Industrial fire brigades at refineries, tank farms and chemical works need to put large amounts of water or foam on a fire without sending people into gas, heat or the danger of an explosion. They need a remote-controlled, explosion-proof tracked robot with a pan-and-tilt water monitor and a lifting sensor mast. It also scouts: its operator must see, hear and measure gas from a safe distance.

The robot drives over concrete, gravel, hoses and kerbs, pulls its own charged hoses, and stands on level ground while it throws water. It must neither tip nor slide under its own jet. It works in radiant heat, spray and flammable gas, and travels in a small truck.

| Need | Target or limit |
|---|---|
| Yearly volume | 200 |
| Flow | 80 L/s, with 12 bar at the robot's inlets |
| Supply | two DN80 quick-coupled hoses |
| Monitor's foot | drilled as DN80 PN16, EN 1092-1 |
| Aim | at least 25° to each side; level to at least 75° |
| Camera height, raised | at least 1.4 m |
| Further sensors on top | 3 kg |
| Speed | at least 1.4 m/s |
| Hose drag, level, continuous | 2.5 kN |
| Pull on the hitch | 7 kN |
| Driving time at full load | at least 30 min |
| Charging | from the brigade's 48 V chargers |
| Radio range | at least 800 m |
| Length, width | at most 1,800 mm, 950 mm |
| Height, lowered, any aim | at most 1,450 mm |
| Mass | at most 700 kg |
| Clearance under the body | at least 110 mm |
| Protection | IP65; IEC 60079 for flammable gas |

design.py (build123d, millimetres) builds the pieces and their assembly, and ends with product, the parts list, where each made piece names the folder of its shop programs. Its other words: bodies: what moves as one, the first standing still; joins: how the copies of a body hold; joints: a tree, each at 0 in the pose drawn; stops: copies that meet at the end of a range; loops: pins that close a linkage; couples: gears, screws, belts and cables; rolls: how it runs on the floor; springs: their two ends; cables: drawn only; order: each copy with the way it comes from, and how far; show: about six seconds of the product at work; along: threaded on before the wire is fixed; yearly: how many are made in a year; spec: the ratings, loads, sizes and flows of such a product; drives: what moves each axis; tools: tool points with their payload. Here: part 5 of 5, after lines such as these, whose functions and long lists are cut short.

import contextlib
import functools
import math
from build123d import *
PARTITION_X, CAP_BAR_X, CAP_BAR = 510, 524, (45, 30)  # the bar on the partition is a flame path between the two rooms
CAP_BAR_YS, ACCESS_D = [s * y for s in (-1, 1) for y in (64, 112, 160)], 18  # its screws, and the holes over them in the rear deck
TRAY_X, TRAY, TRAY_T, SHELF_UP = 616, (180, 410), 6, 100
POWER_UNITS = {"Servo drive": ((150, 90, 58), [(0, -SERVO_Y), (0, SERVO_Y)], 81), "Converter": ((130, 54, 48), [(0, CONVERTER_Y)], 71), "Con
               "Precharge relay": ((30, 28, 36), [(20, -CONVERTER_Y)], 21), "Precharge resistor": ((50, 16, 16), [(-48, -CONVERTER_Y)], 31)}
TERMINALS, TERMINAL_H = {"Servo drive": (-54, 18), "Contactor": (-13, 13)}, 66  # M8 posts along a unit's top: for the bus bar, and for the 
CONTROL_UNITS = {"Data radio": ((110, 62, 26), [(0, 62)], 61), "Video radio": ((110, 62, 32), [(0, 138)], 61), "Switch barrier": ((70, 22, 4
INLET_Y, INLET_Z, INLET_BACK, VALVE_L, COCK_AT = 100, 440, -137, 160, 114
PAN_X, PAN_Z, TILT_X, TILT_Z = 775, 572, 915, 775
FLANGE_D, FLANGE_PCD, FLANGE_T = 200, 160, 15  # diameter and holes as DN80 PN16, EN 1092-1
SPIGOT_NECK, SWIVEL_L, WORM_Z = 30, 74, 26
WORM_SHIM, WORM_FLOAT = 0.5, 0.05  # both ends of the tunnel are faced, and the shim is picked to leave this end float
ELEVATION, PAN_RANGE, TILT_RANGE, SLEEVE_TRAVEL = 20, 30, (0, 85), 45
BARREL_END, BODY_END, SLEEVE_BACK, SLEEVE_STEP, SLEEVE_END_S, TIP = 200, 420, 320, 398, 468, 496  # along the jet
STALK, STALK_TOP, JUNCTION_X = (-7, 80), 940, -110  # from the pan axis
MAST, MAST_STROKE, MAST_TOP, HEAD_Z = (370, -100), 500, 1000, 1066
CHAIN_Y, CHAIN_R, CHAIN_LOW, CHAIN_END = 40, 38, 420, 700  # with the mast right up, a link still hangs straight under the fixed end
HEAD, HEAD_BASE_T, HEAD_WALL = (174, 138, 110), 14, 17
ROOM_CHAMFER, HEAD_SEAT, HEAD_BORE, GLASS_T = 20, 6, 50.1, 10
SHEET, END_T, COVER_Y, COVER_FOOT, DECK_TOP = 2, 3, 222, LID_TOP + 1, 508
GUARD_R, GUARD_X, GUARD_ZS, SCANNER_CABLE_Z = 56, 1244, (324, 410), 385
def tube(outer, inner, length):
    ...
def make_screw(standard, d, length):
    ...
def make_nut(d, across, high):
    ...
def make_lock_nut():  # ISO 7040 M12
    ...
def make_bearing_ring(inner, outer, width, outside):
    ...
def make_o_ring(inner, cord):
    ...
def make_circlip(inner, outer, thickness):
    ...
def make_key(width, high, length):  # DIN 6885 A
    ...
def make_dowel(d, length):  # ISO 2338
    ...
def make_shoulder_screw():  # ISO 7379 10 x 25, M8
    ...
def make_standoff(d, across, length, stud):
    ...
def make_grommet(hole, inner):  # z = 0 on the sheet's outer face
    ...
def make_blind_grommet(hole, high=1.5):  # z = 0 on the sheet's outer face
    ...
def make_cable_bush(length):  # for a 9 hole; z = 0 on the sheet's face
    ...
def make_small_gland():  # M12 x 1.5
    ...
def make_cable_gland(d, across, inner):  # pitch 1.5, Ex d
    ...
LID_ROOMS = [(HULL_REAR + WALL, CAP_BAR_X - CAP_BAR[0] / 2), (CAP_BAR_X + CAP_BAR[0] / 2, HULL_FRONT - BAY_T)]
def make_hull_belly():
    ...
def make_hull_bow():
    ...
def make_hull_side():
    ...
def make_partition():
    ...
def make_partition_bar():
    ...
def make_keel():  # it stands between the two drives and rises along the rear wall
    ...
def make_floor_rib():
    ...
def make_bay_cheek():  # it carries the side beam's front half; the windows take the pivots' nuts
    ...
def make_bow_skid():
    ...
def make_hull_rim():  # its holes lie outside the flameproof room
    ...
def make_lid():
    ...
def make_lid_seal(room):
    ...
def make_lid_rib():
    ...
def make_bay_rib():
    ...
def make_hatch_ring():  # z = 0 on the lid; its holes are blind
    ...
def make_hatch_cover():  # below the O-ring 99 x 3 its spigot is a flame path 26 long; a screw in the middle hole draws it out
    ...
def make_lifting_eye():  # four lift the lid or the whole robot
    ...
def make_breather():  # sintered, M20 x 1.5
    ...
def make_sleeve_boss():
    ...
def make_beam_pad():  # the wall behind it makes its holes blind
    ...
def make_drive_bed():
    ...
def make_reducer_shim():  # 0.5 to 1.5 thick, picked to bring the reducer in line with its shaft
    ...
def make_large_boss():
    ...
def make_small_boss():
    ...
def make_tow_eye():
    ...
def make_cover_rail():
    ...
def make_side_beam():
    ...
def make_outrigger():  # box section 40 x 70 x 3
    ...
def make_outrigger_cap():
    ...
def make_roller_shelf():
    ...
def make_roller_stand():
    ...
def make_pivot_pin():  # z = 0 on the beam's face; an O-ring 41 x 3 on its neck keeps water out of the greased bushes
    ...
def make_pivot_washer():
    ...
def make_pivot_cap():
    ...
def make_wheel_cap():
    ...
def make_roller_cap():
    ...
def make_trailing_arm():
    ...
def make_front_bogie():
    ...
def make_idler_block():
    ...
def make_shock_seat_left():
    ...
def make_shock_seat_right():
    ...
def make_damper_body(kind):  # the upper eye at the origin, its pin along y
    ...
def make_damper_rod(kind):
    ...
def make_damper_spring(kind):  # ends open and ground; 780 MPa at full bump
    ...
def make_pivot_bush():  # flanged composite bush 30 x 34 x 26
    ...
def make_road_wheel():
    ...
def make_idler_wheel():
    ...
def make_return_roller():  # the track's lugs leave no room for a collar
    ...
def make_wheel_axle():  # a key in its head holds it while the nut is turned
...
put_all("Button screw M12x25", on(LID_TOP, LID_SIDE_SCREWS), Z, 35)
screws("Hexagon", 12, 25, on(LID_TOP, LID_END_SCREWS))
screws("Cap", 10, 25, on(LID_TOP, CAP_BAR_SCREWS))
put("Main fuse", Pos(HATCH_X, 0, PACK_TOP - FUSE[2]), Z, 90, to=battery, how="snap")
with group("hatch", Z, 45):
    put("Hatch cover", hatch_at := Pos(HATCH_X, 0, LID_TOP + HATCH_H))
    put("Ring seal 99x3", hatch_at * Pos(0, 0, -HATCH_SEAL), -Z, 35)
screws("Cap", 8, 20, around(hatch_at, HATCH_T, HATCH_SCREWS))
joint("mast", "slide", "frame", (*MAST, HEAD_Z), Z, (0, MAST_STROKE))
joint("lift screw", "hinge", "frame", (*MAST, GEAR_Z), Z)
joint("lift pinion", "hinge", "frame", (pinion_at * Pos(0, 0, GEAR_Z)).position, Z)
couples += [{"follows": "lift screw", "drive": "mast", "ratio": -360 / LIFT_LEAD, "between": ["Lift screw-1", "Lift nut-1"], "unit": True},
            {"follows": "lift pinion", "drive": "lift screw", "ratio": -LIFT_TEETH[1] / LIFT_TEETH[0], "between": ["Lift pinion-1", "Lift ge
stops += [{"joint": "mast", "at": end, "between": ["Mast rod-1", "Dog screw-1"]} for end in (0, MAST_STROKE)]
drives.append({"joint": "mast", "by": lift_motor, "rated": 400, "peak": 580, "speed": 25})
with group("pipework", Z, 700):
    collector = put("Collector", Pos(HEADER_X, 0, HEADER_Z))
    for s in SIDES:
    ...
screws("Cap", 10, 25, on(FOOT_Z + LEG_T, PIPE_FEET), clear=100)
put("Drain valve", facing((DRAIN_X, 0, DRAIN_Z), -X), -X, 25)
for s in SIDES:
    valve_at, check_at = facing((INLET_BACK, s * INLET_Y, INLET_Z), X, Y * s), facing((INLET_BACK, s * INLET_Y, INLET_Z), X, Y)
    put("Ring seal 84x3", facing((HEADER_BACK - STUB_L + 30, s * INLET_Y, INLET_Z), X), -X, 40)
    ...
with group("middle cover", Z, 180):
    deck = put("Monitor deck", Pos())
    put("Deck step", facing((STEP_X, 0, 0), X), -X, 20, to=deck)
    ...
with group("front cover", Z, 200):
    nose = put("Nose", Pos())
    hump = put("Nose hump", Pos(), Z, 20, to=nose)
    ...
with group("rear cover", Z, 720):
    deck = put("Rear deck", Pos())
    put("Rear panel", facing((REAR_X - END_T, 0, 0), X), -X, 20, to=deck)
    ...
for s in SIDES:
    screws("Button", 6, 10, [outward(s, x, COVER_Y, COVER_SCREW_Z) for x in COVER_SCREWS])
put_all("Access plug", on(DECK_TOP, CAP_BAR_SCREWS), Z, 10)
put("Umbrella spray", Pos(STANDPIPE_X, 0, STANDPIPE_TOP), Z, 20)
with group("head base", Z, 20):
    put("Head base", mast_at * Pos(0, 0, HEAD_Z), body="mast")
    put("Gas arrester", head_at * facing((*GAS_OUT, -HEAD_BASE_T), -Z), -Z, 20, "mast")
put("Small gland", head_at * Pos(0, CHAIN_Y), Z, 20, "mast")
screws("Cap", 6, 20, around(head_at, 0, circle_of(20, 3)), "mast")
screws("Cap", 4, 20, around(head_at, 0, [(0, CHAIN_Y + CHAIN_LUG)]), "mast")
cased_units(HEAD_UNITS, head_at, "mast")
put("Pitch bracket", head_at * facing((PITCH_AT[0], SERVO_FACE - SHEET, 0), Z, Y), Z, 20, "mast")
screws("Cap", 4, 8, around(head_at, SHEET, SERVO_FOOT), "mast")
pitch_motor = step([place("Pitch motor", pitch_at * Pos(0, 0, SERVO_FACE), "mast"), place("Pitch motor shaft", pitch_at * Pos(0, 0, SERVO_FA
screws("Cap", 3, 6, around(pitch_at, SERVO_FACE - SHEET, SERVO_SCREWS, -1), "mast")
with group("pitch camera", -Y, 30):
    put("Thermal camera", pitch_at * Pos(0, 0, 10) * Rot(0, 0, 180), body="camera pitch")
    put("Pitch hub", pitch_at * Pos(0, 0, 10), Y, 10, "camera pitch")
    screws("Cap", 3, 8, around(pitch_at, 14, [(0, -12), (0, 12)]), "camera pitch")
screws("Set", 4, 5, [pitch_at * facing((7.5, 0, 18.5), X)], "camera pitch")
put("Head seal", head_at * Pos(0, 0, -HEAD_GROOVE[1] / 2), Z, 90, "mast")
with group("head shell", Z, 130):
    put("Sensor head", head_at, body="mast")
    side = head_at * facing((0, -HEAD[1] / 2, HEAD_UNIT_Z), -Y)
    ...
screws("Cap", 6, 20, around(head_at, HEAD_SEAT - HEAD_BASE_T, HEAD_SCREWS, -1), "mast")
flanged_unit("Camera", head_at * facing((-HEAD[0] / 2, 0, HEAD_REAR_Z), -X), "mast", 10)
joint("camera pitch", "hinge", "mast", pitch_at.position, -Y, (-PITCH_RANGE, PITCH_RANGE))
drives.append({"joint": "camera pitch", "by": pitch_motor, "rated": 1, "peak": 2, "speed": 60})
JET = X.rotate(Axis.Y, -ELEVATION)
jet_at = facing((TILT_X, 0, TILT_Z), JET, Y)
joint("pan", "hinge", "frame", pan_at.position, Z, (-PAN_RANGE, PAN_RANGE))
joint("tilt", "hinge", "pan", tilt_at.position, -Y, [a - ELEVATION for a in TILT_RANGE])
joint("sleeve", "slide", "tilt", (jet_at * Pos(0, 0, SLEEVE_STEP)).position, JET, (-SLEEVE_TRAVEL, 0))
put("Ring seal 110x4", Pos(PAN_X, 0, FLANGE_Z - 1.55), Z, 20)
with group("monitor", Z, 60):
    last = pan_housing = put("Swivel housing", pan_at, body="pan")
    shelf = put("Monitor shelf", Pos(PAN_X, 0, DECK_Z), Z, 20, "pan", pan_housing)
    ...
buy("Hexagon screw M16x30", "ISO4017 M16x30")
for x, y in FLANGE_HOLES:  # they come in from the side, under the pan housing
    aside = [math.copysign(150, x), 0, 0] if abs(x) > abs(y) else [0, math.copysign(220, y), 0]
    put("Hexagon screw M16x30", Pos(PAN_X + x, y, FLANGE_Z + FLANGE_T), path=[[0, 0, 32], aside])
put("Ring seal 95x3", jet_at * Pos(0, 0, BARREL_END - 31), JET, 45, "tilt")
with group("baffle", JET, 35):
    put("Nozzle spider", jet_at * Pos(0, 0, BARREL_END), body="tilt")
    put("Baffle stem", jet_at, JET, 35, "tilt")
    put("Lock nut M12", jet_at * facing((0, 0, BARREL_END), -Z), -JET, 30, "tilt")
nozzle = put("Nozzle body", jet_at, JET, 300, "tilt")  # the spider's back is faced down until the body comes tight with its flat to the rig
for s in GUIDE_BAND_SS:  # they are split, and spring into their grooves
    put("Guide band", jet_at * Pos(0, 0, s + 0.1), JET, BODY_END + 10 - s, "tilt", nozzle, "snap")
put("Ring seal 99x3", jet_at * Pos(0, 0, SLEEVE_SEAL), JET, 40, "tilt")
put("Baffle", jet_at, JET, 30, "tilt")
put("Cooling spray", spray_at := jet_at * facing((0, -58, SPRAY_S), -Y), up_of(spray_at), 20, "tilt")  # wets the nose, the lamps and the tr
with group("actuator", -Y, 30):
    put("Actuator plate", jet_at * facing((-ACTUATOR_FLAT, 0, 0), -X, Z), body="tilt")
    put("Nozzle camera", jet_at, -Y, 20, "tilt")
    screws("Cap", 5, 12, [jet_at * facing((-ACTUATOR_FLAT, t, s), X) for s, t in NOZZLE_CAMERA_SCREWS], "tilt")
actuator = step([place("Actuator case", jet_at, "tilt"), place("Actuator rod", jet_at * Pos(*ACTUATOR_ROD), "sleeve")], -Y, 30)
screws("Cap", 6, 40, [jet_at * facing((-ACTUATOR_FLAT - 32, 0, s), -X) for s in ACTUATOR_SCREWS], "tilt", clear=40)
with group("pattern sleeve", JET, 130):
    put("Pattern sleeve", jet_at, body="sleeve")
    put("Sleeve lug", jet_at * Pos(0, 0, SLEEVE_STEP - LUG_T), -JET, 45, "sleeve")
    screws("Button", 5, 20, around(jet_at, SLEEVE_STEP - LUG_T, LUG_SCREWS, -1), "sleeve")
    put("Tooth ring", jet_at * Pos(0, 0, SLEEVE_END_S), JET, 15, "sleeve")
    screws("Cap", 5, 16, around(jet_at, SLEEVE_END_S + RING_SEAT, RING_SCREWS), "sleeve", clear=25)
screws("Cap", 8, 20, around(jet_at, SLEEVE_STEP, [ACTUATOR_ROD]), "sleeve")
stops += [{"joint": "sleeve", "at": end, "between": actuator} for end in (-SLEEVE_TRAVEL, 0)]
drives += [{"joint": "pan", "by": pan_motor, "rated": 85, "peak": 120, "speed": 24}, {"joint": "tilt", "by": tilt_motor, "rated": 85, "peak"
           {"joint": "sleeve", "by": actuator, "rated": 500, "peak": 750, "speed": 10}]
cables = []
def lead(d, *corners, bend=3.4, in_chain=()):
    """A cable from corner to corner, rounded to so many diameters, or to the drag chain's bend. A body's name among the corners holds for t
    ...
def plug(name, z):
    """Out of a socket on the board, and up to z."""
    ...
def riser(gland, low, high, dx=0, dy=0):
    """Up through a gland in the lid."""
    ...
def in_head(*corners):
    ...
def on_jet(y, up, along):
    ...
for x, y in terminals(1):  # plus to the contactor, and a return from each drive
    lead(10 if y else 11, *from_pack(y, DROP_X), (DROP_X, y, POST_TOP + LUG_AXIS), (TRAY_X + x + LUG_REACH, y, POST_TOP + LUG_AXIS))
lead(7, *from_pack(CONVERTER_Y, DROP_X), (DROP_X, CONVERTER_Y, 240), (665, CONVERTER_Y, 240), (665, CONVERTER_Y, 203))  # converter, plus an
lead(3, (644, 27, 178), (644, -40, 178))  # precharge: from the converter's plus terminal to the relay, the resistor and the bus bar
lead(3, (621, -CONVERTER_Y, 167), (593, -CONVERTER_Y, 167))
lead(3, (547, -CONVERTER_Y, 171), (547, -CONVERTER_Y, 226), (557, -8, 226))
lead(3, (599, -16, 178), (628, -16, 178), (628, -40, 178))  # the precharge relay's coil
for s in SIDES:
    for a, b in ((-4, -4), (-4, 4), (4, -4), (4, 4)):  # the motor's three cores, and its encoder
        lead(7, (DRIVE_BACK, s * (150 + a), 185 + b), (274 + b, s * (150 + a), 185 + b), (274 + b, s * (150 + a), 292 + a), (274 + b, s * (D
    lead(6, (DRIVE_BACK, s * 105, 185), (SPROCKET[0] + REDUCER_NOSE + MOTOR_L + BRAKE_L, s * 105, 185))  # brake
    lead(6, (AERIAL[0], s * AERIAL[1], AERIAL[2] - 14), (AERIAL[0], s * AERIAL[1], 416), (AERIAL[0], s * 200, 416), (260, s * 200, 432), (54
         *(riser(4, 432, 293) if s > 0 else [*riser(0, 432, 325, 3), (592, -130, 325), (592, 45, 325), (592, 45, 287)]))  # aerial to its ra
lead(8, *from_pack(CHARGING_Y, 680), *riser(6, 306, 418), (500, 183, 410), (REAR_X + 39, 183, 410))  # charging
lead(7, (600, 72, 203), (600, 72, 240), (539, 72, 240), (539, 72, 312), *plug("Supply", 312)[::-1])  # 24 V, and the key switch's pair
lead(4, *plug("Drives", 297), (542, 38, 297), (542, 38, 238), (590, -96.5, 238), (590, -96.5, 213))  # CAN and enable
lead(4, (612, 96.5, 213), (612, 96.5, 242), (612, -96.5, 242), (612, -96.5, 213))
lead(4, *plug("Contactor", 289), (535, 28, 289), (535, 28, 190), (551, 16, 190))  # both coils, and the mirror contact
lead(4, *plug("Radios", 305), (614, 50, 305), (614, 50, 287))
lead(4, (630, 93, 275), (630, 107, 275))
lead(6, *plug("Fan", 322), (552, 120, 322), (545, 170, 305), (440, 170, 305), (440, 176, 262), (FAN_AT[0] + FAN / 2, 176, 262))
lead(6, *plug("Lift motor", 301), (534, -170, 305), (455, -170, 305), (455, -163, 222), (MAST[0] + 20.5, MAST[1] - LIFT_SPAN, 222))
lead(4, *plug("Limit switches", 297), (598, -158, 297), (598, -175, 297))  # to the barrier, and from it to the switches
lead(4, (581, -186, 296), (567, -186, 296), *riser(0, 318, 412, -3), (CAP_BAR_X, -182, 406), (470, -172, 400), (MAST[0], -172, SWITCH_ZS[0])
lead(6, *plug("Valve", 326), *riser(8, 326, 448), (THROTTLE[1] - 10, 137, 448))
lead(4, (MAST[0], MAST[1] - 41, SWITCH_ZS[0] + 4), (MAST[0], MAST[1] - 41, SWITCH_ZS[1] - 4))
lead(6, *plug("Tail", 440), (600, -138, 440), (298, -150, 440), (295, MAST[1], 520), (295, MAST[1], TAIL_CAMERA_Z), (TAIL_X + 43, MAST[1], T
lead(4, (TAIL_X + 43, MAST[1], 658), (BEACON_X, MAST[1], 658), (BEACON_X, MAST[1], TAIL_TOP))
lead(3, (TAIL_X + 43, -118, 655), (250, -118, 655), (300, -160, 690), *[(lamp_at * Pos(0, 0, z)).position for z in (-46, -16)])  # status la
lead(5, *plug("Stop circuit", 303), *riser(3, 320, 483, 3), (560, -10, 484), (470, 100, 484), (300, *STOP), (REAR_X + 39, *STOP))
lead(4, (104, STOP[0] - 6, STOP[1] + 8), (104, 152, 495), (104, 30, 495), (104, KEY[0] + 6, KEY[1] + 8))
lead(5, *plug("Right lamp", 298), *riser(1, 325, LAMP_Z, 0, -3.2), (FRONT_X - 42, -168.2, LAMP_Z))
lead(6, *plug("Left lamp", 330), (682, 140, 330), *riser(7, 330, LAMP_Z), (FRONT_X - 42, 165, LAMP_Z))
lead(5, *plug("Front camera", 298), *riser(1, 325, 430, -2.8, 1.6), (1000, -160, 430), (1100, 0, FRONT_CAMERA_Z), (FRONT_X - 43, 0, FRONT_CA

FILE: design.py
lead(5, *plug("Scanner", 298), *riser(1, 325, 418, 2.8, 1.6), (950, -158, 418), (1135, 0, 410), (1175, 0, SCANNER_CABLE_Z), (GUARD_X + SCANNER_X - 31, 0, SCANNER_CABLE_Z))

# Mast: through the drag chain to the terminal in the head
FIXED_RUN, MOVING_RUN = (MAST[0] - 2 * CHAIN_R, MAST[1] + CHAIN_Y), (MAST[0], MAST[1] + CHAIN_Y)
CHAIN_BEND = [Vector(*run, CHAIN_LOW - CHAIN_R) for run in (FIXED_RUN, MOVING_RUN)]
lead(6, *plug("Mast head", 470), (CAP_BAR_X, -136, 470), (440, -148, 470), (FIXED_RUN[0], -148, 470), (FIXED_RUN[0], -140, 730), (*FIXED_RUN, 730), CHAIN_BEND[0],
     "mast", CHAIN_BEND[1], *in_head((0, CHAIN_Y, 34), (-26, 34, 28)), in_chain=CHAIN_BEND)
lead(3, *in_head((-31, 20, 30), (-20, 12, 58), (-41, 10, 58)))  # rear camera
lead(3, *in_head((-40, 35, 30), (-40, 37, 59), (-24, 37, 59)))  # pitch motor
lead(3, *in_head((-25, 19, 18), (-4, 0, 24), (-4, 0, 54), "camera pitch", (20, 0, 54)))  # thermal camera
lead(3, *in_head((-29, 14, 12), (-27, -19, 12)))  # gas detector
lead(3, *in_head((-29, 38, 27), (-29, 52, 27)))  # intercom
lead(4, *in_head((GAS_X, 12 - HEAD[1] / 2, HEAD_UNIT_Z), (GAS_X, -34, HEAD_UNIT_Z), (GAS_X, -34, 34)))  # the tube from the gas inlet to the detector
lead(4, *in_head((21, GAS_OUT[1], 22), (*GAS_OUT, 22), (*GAS_OUT, 12 - HEAD_BASE_T)))  # and from it to the outlet

# Monitor: a slack loop at each axis
BOX_X = PAN_X + JUNCTION_X
lead(12, *plug("Monitor", 314), *riser(5, 314, 560), (590, 150, 625), (620, 150, 715), "pan", (BOX_X, 105, 715), (BOX_X, 50, 715))
lead(7, "pan", (BOX_X - 10, -34, 690), (BOX_X - 10, -120, 680), (658, -176, 655), (658, -176, PAN_Z + WORM_Z + 26))  # pan motor
lead(8, "pan", (BOX_X + 18, -34, 664), (BOX_X + 20, -66, 660), (745, -82, 606), (795, -92, 632), (813, -103, 690), (820, -108, 717))  # tilt motor
lead(5, "pan", (BOX_X + 28, 36, 700), (712, 38, 700), (730, 122, 700), (815, 112, 690), (815, 100, 600), (PAN_X + STALK[0], STALK[1], 600), (PAN_X + STALK[0], STALK[1], STALK_TOP - 14))  # aiming camera
lead(13, "pan", (871.5, -128.5, 704), (903, -147, 702), (945, -182, 660), "tilt", (1035, -186, 656), (1122, -95, 764), on_jet(-93, -32, 205), bend=4)  # nozzle actuator
lead(7, "tilt", on_jet(-93, -18, 226), (1150, -93, 767), (1270, -84, 757), (1312, -84, 755), on_jet(-84, -111, 366))  # nozzle camera


def copies(name, piece):
    return [at * piece for at in places[name]]


if __name__ == "__main__":
    assembly = Compound(children=[
        *copies("Hull belly", make_hull_belly()),  # Hull belly
        *copies("Hull bow", make_hull_bow()),  # Hull bow
        *copies("Hull side", make_hull_side()),  # Hull side
        *copies("Partition", make_partition()),  # Partition
        *copies("Floor rib", make_floor_rib()),  # Floor rib
        *copies("Drive bed", make_drive_bed()),  # Drive bed
        *copies("Keel", make_keel()),  # Keel
        *copies("Large boss", make_large_boss()),  # Large boss
        *copies("Small boss", make_small_boss()),  # Small boss
        *copies("Tow eye", make_tow_eye()),  # Tow eye
        *copies("Bow skid", make_bow_skid()),  # Bow skid
        *copies("Bay cheek", make_bay_cheek()),  # Bay cheek
        *copies("Sleeve boss", make_sleeve_boss()),  # Sleeve boss
        *copies("Beam pad", make_beam_pad()),  # Beam pad
        *copies("Hull rim", make_hull_rim()),  # Hull rim
        *copies("Partition bar", make_partition_bar()),  # Partition bar
        *copies("Narrow gland", make_cable_gland(20, 24, 8.5)),  # Narrow gland
        *copies("Motor bushing", make_cable_gland(25, 30, 19)),  # Motor bushing
        *copies("Reducer shim", make_reducer_shim()),  # Reducer shim
        *copies("Reducer case", make_reducer_case()),  # Reducer case
        *copies("Reducer output", make_reducer_output()),  # Reducer output
        *copies("Reducer input", make_reducer_input()),  # Reducer input
        *copies("Gear coupling", make_gear_coupling()),  # Gear coupling
        *copies("Drive motor", make_drive_motor()),  # Drive motor
        *copies("Drive rotor", make_drive_rotor()),  # Drive rotor
        *copies("Cap screw M8x30", make_screw("ISO4762", 8, 30)),  # Cap screw M8x30
        *copies("Brake body", make_brake_body()),  # Brake body
        *copies("Brake disc", make_brake_disc()),  # Brake disc
        *copies("Cap screw M6x60", make_screw("ISO4762", 6, 60)),  # Cap screw M6x60
        *copies("Cap screw M10x30", make_screw("ISO4762", 10, 30)),  # Cap screw M10x30
        *copies("Shaft sleeve", make_shaft_sleeve()),  # Shaft sleeve
        *copies("Flame liner", make_flame_liner()),  # Flame liner
        *copies("Drive shaft", make_drive_shaft()),  # Drive shaft
        *copies("Bearing 6208 inner", make_bearing_ring(*BEARINGS["6208"][:3], False)),  # Bearing 6208 inner
        *copies("Bearing 6208 outer", make_bearing_ring(*BEARINGS["6208"][:3], True)),  # Bearing 6208 outer
        *copies("Seal sleeve", make_seal_sleeve()),  # Seal sleeve
        *copies("Ring seal 40x2", make_o_ring(40, 2)),  # Ring seal 40x2
        *copies("Seal cover", make_seal_cover()),  # Seal cover
        *copies("Shaft seal", make_shaft_seal()),  # Shaft seal
        *copies("Cap screw M5x20", make_screw("ISO4762", 5, 20)),  # Cap screw M5x20
        *copies("Key 12x8x50", make_key(12, 8, 50)),  # Key 12x8x50
        *copies("Cap screw M10x25", make_screw("ISO4762", 10, 25)),  # Cap screw M10x25
        *copies("Sprocket hub", make_sprocket_hub()),  # Sprocket hub
        *copies("Sprocket", make_sprocket()),  # Sprocket
        *copies("Shaft washer", make_shaft_washer()),  # Shaft washer
        *copies("Cap screw M12x30", make_screw("ISO4762", 12, 30)),  # Cap screw M12x30
        *copies("Dowel 10x35", make_dowel(10, 35)),  # Dowel 10x35
        *copies("Side beam", make_side_beam()),  # Side beam
        *copies("Outrigger", make_outrigger()),  # Outrigger
        *copies("Outrigger cap", make_outrigger_cap()),  # Outrigger cap
        *copies("Roller shelf", make_roller_shelf()),  # Roller shelf
        *copies("Pivot pin", make_pivot_pin()),  # Pivot pin
        *copies("Ring seal 41x3", make_o_ring(41, 3)),  # Ring seal 41x3

        *copies("Nut M20", make_nut(20, 30, 18)),  # Nut M20
        *copies("Trailing arm", make_trailing_arm()),  # Trailing arm
        *copies("Pivot bush", make_pivot_bush()),  # Pivot bush
        *copies("Hub circlip", make_circlip(40.7, 49.5, 1.75)),  # Hub circlip
        *copies("Bearing 6204 inner", make_bearing_ring(*BEARINGS["6204"][:3], False)),  # Bearing 6204 inner
        *copies("Bearing 6204 outer", make_bearing_ring(*BEARINGS["6204"][:3], True)),  # Bearing 6204 outer
        *copies("Wheel spacer", make_wheel_spacer()),  # Wheel spacer
        *copies("Damper body", make_damper_body("Damper")),  # Damper body
        *copies("Damper rod", make_damper_rod("Damper")),  # Damper rod
        *copies("Damper spring", make_damper_spring("Damper")),  # Damper spring
        *copies("End damper body", make_damper_body("End damper")),  # End damper body
        *copies("End damper rod", make_damper_rod("End damper")),  # End damper rod
        *copies("End damper spring", make_damper_spring("End damper")),  # End damper spring
        *copies("Shoulder screw", make_shoulder_screw()),  # Shoulder screw
        *copies("Shock seat left", make_shock_seat_left()),  # Shock seat left
        *copies("Road wheel", make_road_wheel()),  # Road wheel
        *copies("Wheel axle", make_wheel_axle()),  # Wheel axle
        *copies("Axle lock nut", make_nut(16, 24, 8)),  # Axle lock nut
        *copies("Wheel cap", make_wheel_cap()),  # Wheel cap
        *copies("Countersunk screw M4x10", make_screw("ISO10642", 4, 10)),  # Countersunk screw M4x10
        *copies("Cap screw M8x60", make_screw("ISO4762", 8, 60)),  # Cap screw M8x60
        *copies("Pivot washer", make_pivot_washer()),  # Pivot washer
        *copies("Button screw M8x16", make_screw("ISO7380", 8, 16)),  # Button screw M8x16
        *copies("Pivot cap", make_pivot_cap()),  # Pivot cap
        *copies("Countersunk screw M5x12", make_screw("ISO10642", 5, 12)),  # Countersunk screw M5x12
        *copies("Front bogie", make_front_bogie()),  # Front bogie
        *copies("Idler block", make_idler_block()),  # Idler block
        *copies("Thin nut M10", make_nut(10, *NUTS[10])),  # Thin nut M10
        *copies("Hexagon screw M10x30", make_screw("ISO4017", 10, 30)),  # Hexagon screw M10x30
        *copies("Set screw M6x16", make_screw("ISO4026", 6, 16)),  # Set screw M6x16
        *copies("Shock seat right", make_shock_seat_right()),  # Shock seat right
        *copies("Idler wheel", make_idler_wheel()),  # Idler wheel
        *copies("Roller stand", make_roller_stand()),  # Roller stand
        *copies("Return roller", make_return_roller()),  # Return roller
        *copies("Roller cap", make_roller_cap()),  # Roller cap
        *copies("Cap screw M8x20", make_screw("ISO4762", 8, 20)),  # Cap screw M8x20
        *copies("Track", make_track()),  # Track
        *copies("Fan bracket", make_fan_bracket()),  # Fan bracket
        *copies("Fan", make_fan()),  # Fan
        *copies("Cap screw M4x30", make_screw("ISO4762", 4, 30)),  # Cap screw M4x30
        *copies("Cap screw M6x12", make_screw("ISO4762", 6, 12)),  # Cap screw M6x12
        *copies("Battery pad", make_battery_pad()),  # Battery pad
        *copies("Battery", make_battery()),  # Battery
        *copies("Cap screw M10x20", make_screw("ISO4762", 10, 20)),  # Cap screw M10x20
        *copies("Power tray", make_power_tray()),  # Power tray
        *copies("Servo drive", make_unit(POWER_UNITS["Servo drive"], fins=9, posts=TERMINALS["Servo drive"])),  # Servo drive
        *copies("Converter", make_unit(POWER_UNITS["Converter"], fins=4)),  # Converter
        *copies("Contactor", make_unit(POWER_UNITS["Contactor"], posts=TERMINALS["Contactor"])),  # Contactor
        *copies("Precharge relay", make_unit(POWER_UNITS["Precharge relay"])),  # Precharge relay
        *copies("Precharge resistor", make_unit(POWER_UNITS["Precharge resistor"])),  # Precharge resistor
        *copies("Bus bar", make_bus_bar()),  # Bus bar
        *copies("Cable lug", make_cable_lug()),  # Cable lug
        *copies("Cap screw M8x12", make_screw("ISO4762", 8, 12)),  # Cap screw M8x12
        *copies("Power plug", make_battery_plug()),  # Power plug
        *copies("Auxiliary plug", make_battery_plug()),  # Auxiliary plug
        *copies("Main fuse", make_main_fuse()),  # Main fuse
        *copies("Cap screw M4x10", make_screw("ISO4762", 4, 10)),  # Cap screw M4x10
        *copies("Tray post", make_standoff(6, 10, SHELF_UP, 12)),  # Tray post
        *copies("Control tray", make_control_tray()),  # Control tray
        *copies("Data radio", make_unit(CONTROL_UNITS["Data radio"])),  # Data radio
        *copies("Video radio", make_unit(CONTROL_UNITS["Video radio"])),  # Video radio
        *copies("Switch barrier", make_unit(CONTROL_UNITS["Switch barrier"])),  # Switch barrier
        *copies("Board post", make_standoff(3, 5.5, 10, 6)),  # Board post
        *copies("Controller board", make_controller_board()),  # Controller board
        *copies("Cap screw M3x6", make_screw("ISO4762", 3, 6)),  # Cap screw M3x6
        *copies("Cap screw M6x16", make_screw("ISO4762", 6, 16)),  # Cap screw M6x16
        *copies("Lid", make_lid()),  # Lid
        *copies("Cover rail", make_cover_rail()),  # Cover rail
        *copies("Lid rib", make_lid_rib()),  # Lid rib
        *copies("Bay rib", make_bay_rib()),  # Bay rib
        *copies("Hatch ring", make_hatch_ring()),  # Hatch ring
        *copies("Lifting eye", make_lifting_eye()),  # Lifting eye
        *copies("Lift pad", make_lift_pad()),  # Lift pad
        *copies("Mast tube", make_mast_tube()),  # Mast tube
        *copies("Chain bracket", make_chain_bracket()),  # Chain bracket
        *copies("Cable bush", make_cable_bush(END_T)),  # Cable bush
        *copies("Screw liner", make_screw_liner()),  # Screw liner
        *copies("Screw seal", make_screw_seal()),  # Screw seal
        *copies("Potted bushing", make_cable_gland(20, 24, 13.5)),  # Potted bushing
        *copies("Cable gland", make_cable_gland(20, 24, 13.5)),  # Cable gland
        *copies("Breather", make_breather()),  # Breather
        *copies("Mast rod", make_mast_rod()),  # Mast rod
        *copies("Rod plug", make_rod_plug()),  # Rod plug
        *copies("Guide ring", make_guide_ring()),  # Guide ring
        *copies("Lift nut", make_lift_nut()),  # Lift nut
        *copies("Lift screw", make_lift_screw()),  # Lift screw
        *copies("Set screw M5x8", make_screw("ISO4026", 5, 8)),  # Set screw M5x8
        *copies("Mast gland", make_mast_gland()),  # Mast gland
        *copies("Mast wiper", make_mast_wiper()),  # Mast wiper
        *copies("Set screw M6x5", make_screw("ISO4026", 6, 5)),  # Set screw M6x5
        *copies("Dog screw", make_dog_screw()),  # Dog screw
        *copies("Limit switch", make_limit_switch()),  # Limit switch
        *copies("Lift gear", make_lift_gear()),  # Lift gear
        *copies("Set screw M4x6", make_screw("ISO4026", 4, 6)),  # Set screw M4x6
        *copies("Dowel 5x20", make_dowel(5, 20)),  # Dowel 5x20
        *copies("Lift bracket", make_lift_bracket()),  # Lift bracket
        *copies("Bearing 6001 inner", make_bearing_ring(*BEARINGS["6001"][:3], False)),  # Bearing 6001 inner
        *copies("Bearing 6001 outer", make_bearing_ring(*BEARINGS["6001"][:3], True)),  # Bearing 6001 outer
        *copies("Lift motor", make_lift_motor()),  # Lift motor
        *copies("Lift motor shaft", make_lift_motor_shaft()),  # Lift motor shaft
        *copies("Button screw M4x10", make_screw("ISO7380", 4, 10)),  # Button screw M4x10
        *copies("Lift pinion", make_lift_pinion()),  # Lift pinion
        *copies("Set screw M4x8", make_screw("ISO4026", 4, 8)),  # Set screw M4x8
        *copies("Cap screw M6x50", make_screw("ISO4762", 6, 50)),  # Cap screw M6x50
        *copies("Screw lock nut", make_nut(10, 16, 6)),  # Screw lock nut
        *copies("Chain fixed", make_chain_fixed()),  # Chain fixed
        *copies("Chain moving", make_chain_moving()),  # Chain moving
        *copies("Cap screw M4x12", make_screw("ISO4762", 4, 12)),  # Cap screw M4x12
        *copies("Rear lid seal", make_lid_seal(LID_ROOMS[0])),  # Rear lid seal
        *copies("Front lid seal", make_lid_seal(LID_ROOMS[1])),  # Front lid seal
        *copies("Button screw M12x25", make_screw("ISO7380", 12, 25)),  # Button screw M12x25
        *copies("Hexagon screw M12x25", make_screw("ISO4017", 12, 25)),  # Hexagon screw M12x25
        *copies("Hatch cover", make_hatch_cover()),  # Hatch cover
        *copies("Collector", make_collector()),  # Collector
        *copies("Collector cap", make_collector_cap()),  # Collector cap
        *copies("Collector lug", make_collector_lug()),  # Collector lug
        *copies("Inlet stub", make_inlet_stub()),  # Inlet stub
        *copies("Feed pipe", make_feed_pipe()),  # Feed pipe
        *copies("Standpipe", make_standpipe()),  # Standpipe
        *copies("Drain pipe", make_drain_pipe()),  # Drain pipe
        *copies("Drain valve", make_drain_valve()),  # Drain valve
        *copies("Pressure valve", make_pressure_valve()),  # Pressure valve
        *copies("Feed spool", make_feed_spool()),  # Feed spool
        *copies("Elbow", make_elbow()),  # Elbow
        *copies("Feed flange", make_feed_flange()),  # Feed flange
        *copies("Monitor leg", make_monitor_leg()),  # Monitor leg
        *copies("Ring seal 84x3", make_o_ring(84, 3)),  # Ring seal 84x3
        *copies("Valve body", make_valve_body()),  # Valve body
        *copies("Check seat", make_check_seat()),  # Check seat
        *copies("Check flap", make_check_flap()),  # Check flap
        *copies("Hose coupling", make_hose_coupling()),  # Hose coupling
        *copies("Release ring", make_release_ring()),  # Release ring
        *copies("Bleed cock", make_bleed_cock()),  # Bleed cock
        *copies("Monitor deck", make_monitor_deck()),  # Monitor deck
        *copies("Deck step", make_deck_step()),  # Deck step
        *copies("Deck ring", make_deck_ring()),  # Deck ring
        *copies("Deck grommet", make_grommet(20, 12.4)),  # Deck grommet
        *copies("Nose", make_nose()),  # Nose
        *copies("Nose hump", make_nose_hump()),  # Nose hump
        *copies("Hump visor", make_hump_visor()),  # Hump visor
        *copies("Front panel", make_front_panel()),  # Front panel
        *copies("Scanner guard", make_scanner_guard()),  # Scanner guard
        *copies("Guard roof", make_guard_roof()),  # Guard roof
        *copies("Guard floor", make_guard_floor()),  # Guard floor
        *copies("Scanner", make_scanner()),  # Scanner
        *copies("Button screw M3x8", make_screw("ISO7380", 3, 8)),  # Button screw M3x8
        *copies("Headlamp", make_flanged_unit(45, 44)),  # Headlamp
        *copies("Headlamp lens", make_disc(43.9, 5)),  # Headlamp lens
        *copies("Camera", make_flanged_unit(46, 32)),  # Camera
        *copies("Camera lens", make_disc(31.9, 5)),  # Camera lens
        *copies("Rear deck", make_rear_deck()),  # Rear deck
        *copies("Rear panel", make_rear_panel()),  # Rear panel
        *copies("Aerial bracket", make_aerial_bracket()),  # Aerial bracket
        *copies("Skirt side", make_skirt_side()),  # Skirt side
        *copies("Skirt back", make_skirt_back()),  # Skirt back
        *copies("Hook back", make_hook_back()),  # Hook back
        *copies("Hook side right", make_hook_side_right()),  # Hook side right
        *copies("Hook side left", make_hook_side_left()),  # Hook side left
        *copies("Tail hood", make_tail_hood()),  # Tail hood
        *copies("Weld nut", make_nut(4, 9, 3.5)),  # Weld nut
        *copies("Tail floor", make_tail_floor()),  # Tail floor
        *copies("Tail panel", make_tail_panel()),  # Tail panel
        *copies("Column half", make_column_half()),  # Column half
        *copies("Column cone", make_column_cone()),  # Column cone
        *copies("Beacon", make_beacon()),  # Beacon
        *copies("Beacon dome", make_beacon_dome()),  # Beacon dome
        *copies("Status lamp", make_status_lamp()),  # Status lamp
        *copies("Thin nut M8", make_nut(8, *NUTS[8])),  # Thin nut M8
        *copies("Hook plug", make_blind_grommet(ACCESS_D, 6)),  # Hook plug
        *copies("Button screw M4x12", make_screw("ISO7380", 4, 12)),  # Button screw M4x12
        *copies("Aerial", make_aerial()),  # Aerial
        *copies("Thin nut M12", make_nut(12, *NUTS[12])),  # Thin nut M12
        *copies("Aerial grommet", make_grommet(10, 6.4)),  # Aerial grommet
        *copies("Stop button", make_panel_control((29, 0), (29, 8), (20, 8), (20, 18), (40, 18), (40, 28, 4), (0, 28))),  # Stop button
        *copies("Panel nut", make_nut(22, 27, 4)),  # Panel nut
        *copies("Key switch", make_panel_control((29, 0), (29, 8, 2), (16, 8), (16, 14), (0, 14))),  # Key switch
        *copies("Charging socket", make_panel_control((30, 0), (30, 20, 2), (0, 20))),  # Charging socket
        *copies("Button screw M6x10", make_screw("ISO7380", 6, 10)),  # Button screw M6x10
        *copies("Access plug", make_blind_grommet(ACCESS_D)),  # Access plug
        *copies("Umbrella spray", make_umbrella_spray()),  # Umbrella spray
        *copies("Head base", make_head_base()),  # Head base
        *copies("Head seal", make_head_seal()),  # Head seal
        *copies("Gas arrester", make_gas_arrester()),  # Gas arrester
        *copies("Small gland", make_small_gland()),  # Small gland
        *copies("Cap screw M6x20", make_screw("ISO4762", 6, 20)),  # Cap screw M6x20
        *copies("Cap screw M4x20", make_screw("ISO4762", 4, 20)),  # Cap screw M4x20
        *copies("Gas detector", make_unit(HEAD_UNITS["Gas detector"])),  # Gas detector
        *copies("Head terminal", make_unit(HEAD_UNITS["Head terminal"])),  # Head terminal
        *copies("Pitch bracket", make_pitch_bracket()),  # Pitch bracket
        *copies("Cap screw M4x8", make_screw("ISO4762", 4, 8)),  # Cap screw M4x8
        *copies("Pitch motor", make_pitch_motor()),  # Pitch motor
        *copies("Pitch motor shaft", make_pitch_motor_shaft()),  # Pitch motor shaft
        *copies("Thermal camera", make_thermal_camera()),  # Thermal camera
        *copies("Pitch hub", make_pitch_hub()),  # Pitch hub
        *copies("Cap screw M3x8", make_screw("ISO4762", 3, 8)),  # Cap screw M3x8
        *copies("Set screw M4x5", make_screw("ISO4026", 4, 5)),  # Set screw M4x5
        *copies("Sensor head", make_sensor_head()),  # Sensor head
        *copies("Intercom", make_intercom()),  # Intercom
        *copies("Window bezel", make_window_bezel()),  # Window bezel
        *copies("Window glass", make_disc(43, GLASS_T)),  # Window glass
        *copies("Button screw M3x10", make_screw("ISO7380", 3, 10)),  # Button screw M3x10
        *copies("Ring seal 110x4", make_o_ring(110, 4)),  # Ring seal 110x4
        *copies("Swivel housing", make_swivel_housing()),  # Swivel housing
        *copies("Monitor shelf", make_monitor_shelf()),  # Monitor shelf
        *copies("Lower bend", make_lower_bend()),  # Lower bend
        *copies("Upper bend", make_upper_bend()),  # Upper bend
        *copies("Camera stalk", make_camera_stalk()),  # Camera stalk
        *copies("Junction box", make_junction_box()),  # Junction box
        *copies("Aiming camera", make_aiming_camera()),  # Aiming camera
        *copies("Barrel", make_barrel()),  # Barrel
        *copies("Swivel spigot", make_swivel_spigot()),  # Swivel spigot
        *copies("Stop lug", make_stop_lug()),  # Stop lug
        *copies("Ring nut", make_ring_nut()),  # Ring nut
        *copies("Bearing 90x115 inner", make_bearing_ring(*BEARINGS["90x115"][:3], False)),  # Bearing 90x115 inner
        *copies("Bearing 90x115 outer", make_bearing_ring(*BEARINGS["90x115"][:3], True)),  # Bearing 90x115 outer
        *copies("Key 6x6x20", make_key(6, 6, 20)),  # Key 6x6x20
        *copies("Worm wheel", make_worm_wheel()),  # Worm wheel
        *copies("Shaft circlip", make_circlip(86.5, 100, 3)),  # Shaft circlip
        *copies("Ring seal 83x3", make_o_ring(83, 3)),  # Ring seal 83x3
        *copies("Worm", make_worm()),  # Worm
        *copies("Bearing 6002 inner", make_bearing_ring(*BEARINGS["6002"][:3], False)),  # Bearing 6002 inner
        *copies("Bearing 6002 outer", make_bearing_ring(*BEARINGS["6002"][:3], True)),  # Bearing 6002 outer
        *copies("Tilt motor", make_swivel_motor()),  # Tilt motor
        *copies("Tilt motor shaft", make_swivel_motor_shaft()),  # Tilt motor shaft
        *copies("Cap screw M5x16", make_screw("ISO4762", 5, 16)),  # Cap screw M5x16
        *copies("Set screw M5x6", make_screw("ISO4026", 5, 6)),  # Set screw M5x6
        *copies("Set screw M8x8", make_screw("ISO4026", 8, 8)),  # Set screw M8x8
        *copies("Worm cap", make_worm_cap()),  # Worm cap
        *copies("Worm seal", make_worm_seal()),  # Worm seal
        *copies("Worm shim", tube(31.9, 22, WORM_SHIM)),  # Worm shim
        *copies("Handwheel", make_handwheel()),  # Handwheel
        *copies("Spring pin", make_spring_pin()),  # Spring pin
        *copies("Riser", make_riser()),  # Riser
        *copies("Monitor flange", make_monitor_flange()),  # Monitor flange
        *copies("Pan motor", make_swivel_motor()),  # Pan motor
        *copies("Pan motor shaft", make_swivel_motor_shaft()),  # Pan motor shaft
        *copies("Hexagon screw M16x30", make_screw("ISO4017", 16, 30)),  # Hexagon screw M16x30
        *copies("Ring seal 95x3", make_o_ring(95, 3)),  # Ring seal 95x3
        *copies("Nozzle spider", make_nozzle_spider()),  # Nozzle spider
        *copies("Baffle stem", make_baffle_stem()),  # Baffle stem
        *copies("Lock nut M12", make_lock_nut()),  # Lock nut M12
        *copies("Nozzle body", make_nozzle_body()),  # Nozzle body
        *copies("Guide band", make_guide_band()),  # Guide band
        *copies("Ring seal 99x3", make_o_ring(99, 3)),  # Ring seal 99x3
        *copies("Baffle", make_baffle()),  # Baffle
        *copies("Cooling spray", make_cooling_spray()),  # Cooling spray
        *copies("Actuator plate", make_actuator_plate()),  # Actuator plate
        *copies("Nozzle camera", make_nozzle_camera()),  # Nozzle camera
        *copies("Cap screw M5x12", make_screw("ISO4762", 5, 12)),  # Cap screw M5x12
        *copies("Actuator case", make_actuator_case()),  # Actuator case
        *copies("Actuator rod", make_actuator_rod()),  # Actuator rod
        *copies("Cap screw M6x40", make_screw("ISO4762", 6, 40)),  # Cap screw M6x40
        *copies("Pattern sleeve", make_pattern_sleeve()),  # Pattern sleeve
        *copies("Sleeve lug", make_sleeve_lug()),  # Sleeve lug
        *copies("Button screw M5x20", make_screw("ISO7380", 5, 20)),  # Button screw M5x20
        *copies("Tooth ring", make_tooth_ring()),  # Tooth ring
    ])

product = {
    "name": "Tracked fire-fighting and scouting robot",
    "yearly": 200,
    "pieces": pieces,
    "bodies": bodies,
    "joins": joins,
    "joints": joints,
    "stops": stops,
    "loops": loops,
    "couples": couples,
    "springs": springs,
    "drives": drives,
    "rolls": {"along": [1, 0, 0], "wheels": []},  # it runs and steers on its tracks, which the sprockets drive
    "tools": [{"on": "Tooth ring-1", "at": list((jet_at * Pos(0, 0, TIP)).position), "payload_kg": 2},  # the water in the barrel
              {"on": "Sensor head-1", "at": [*MAST, HEAD_Z + HEAD_BASE_T + HEAD[2]], "payload_kg": 3}],  # further sensors
    "cables": cables,
    "order": order,
    "show": [{"move": {"roll": 900, "right track": 360, "left track": 360}, "seconds": 1.5},
             {"move": {"mast": MAST_STROKE, "camera pitch": -15}, "seconds": 1.2},
             {"move": {"pan": -PAN_RANGE, "tilt": 45, "camera pitch": 15}, "seconds": 1.2},
             {"move": {"pan": PAN_RANGE, "tilt": -10, "sleeve": -SLEEVE_TRAVEL}, "seconds": 1.4},
             {"move": {"pan": 0, "tilt": 0, "sleeve": 0, "mast": 0, "camera pitch": 0}, "seconds": 1.2}],
    "spec": {"grams": 600000,
             "volts": 48, "watts": 5900, "ip": 65,
             "mates": [["Feed flange-1", f"PCD {FLANGE_PCD}"]],
             "loads": [{"on": "Nozzle body-1", "newtons": 3700, "way": list(-JET)},  # recoil at 12 bar with the pressure valve wide open; it eases a low jet
                       {"on": "Tow eye-1", "newtons": 7000, "way": [-1, 0, 0]}, {"in": "Feed pipe-1", "bar": 12}],
             "flows": [{"of": "water", "bar": 12, "in": [INLET_BACK - 70, s * INLET_Y, INLET_Z], "out": list(on_jet(0, 48, SLEEVE_END_S)),
                        "open": {f"{side} flap": 65}} for s, side in SIDES.items()]},
}
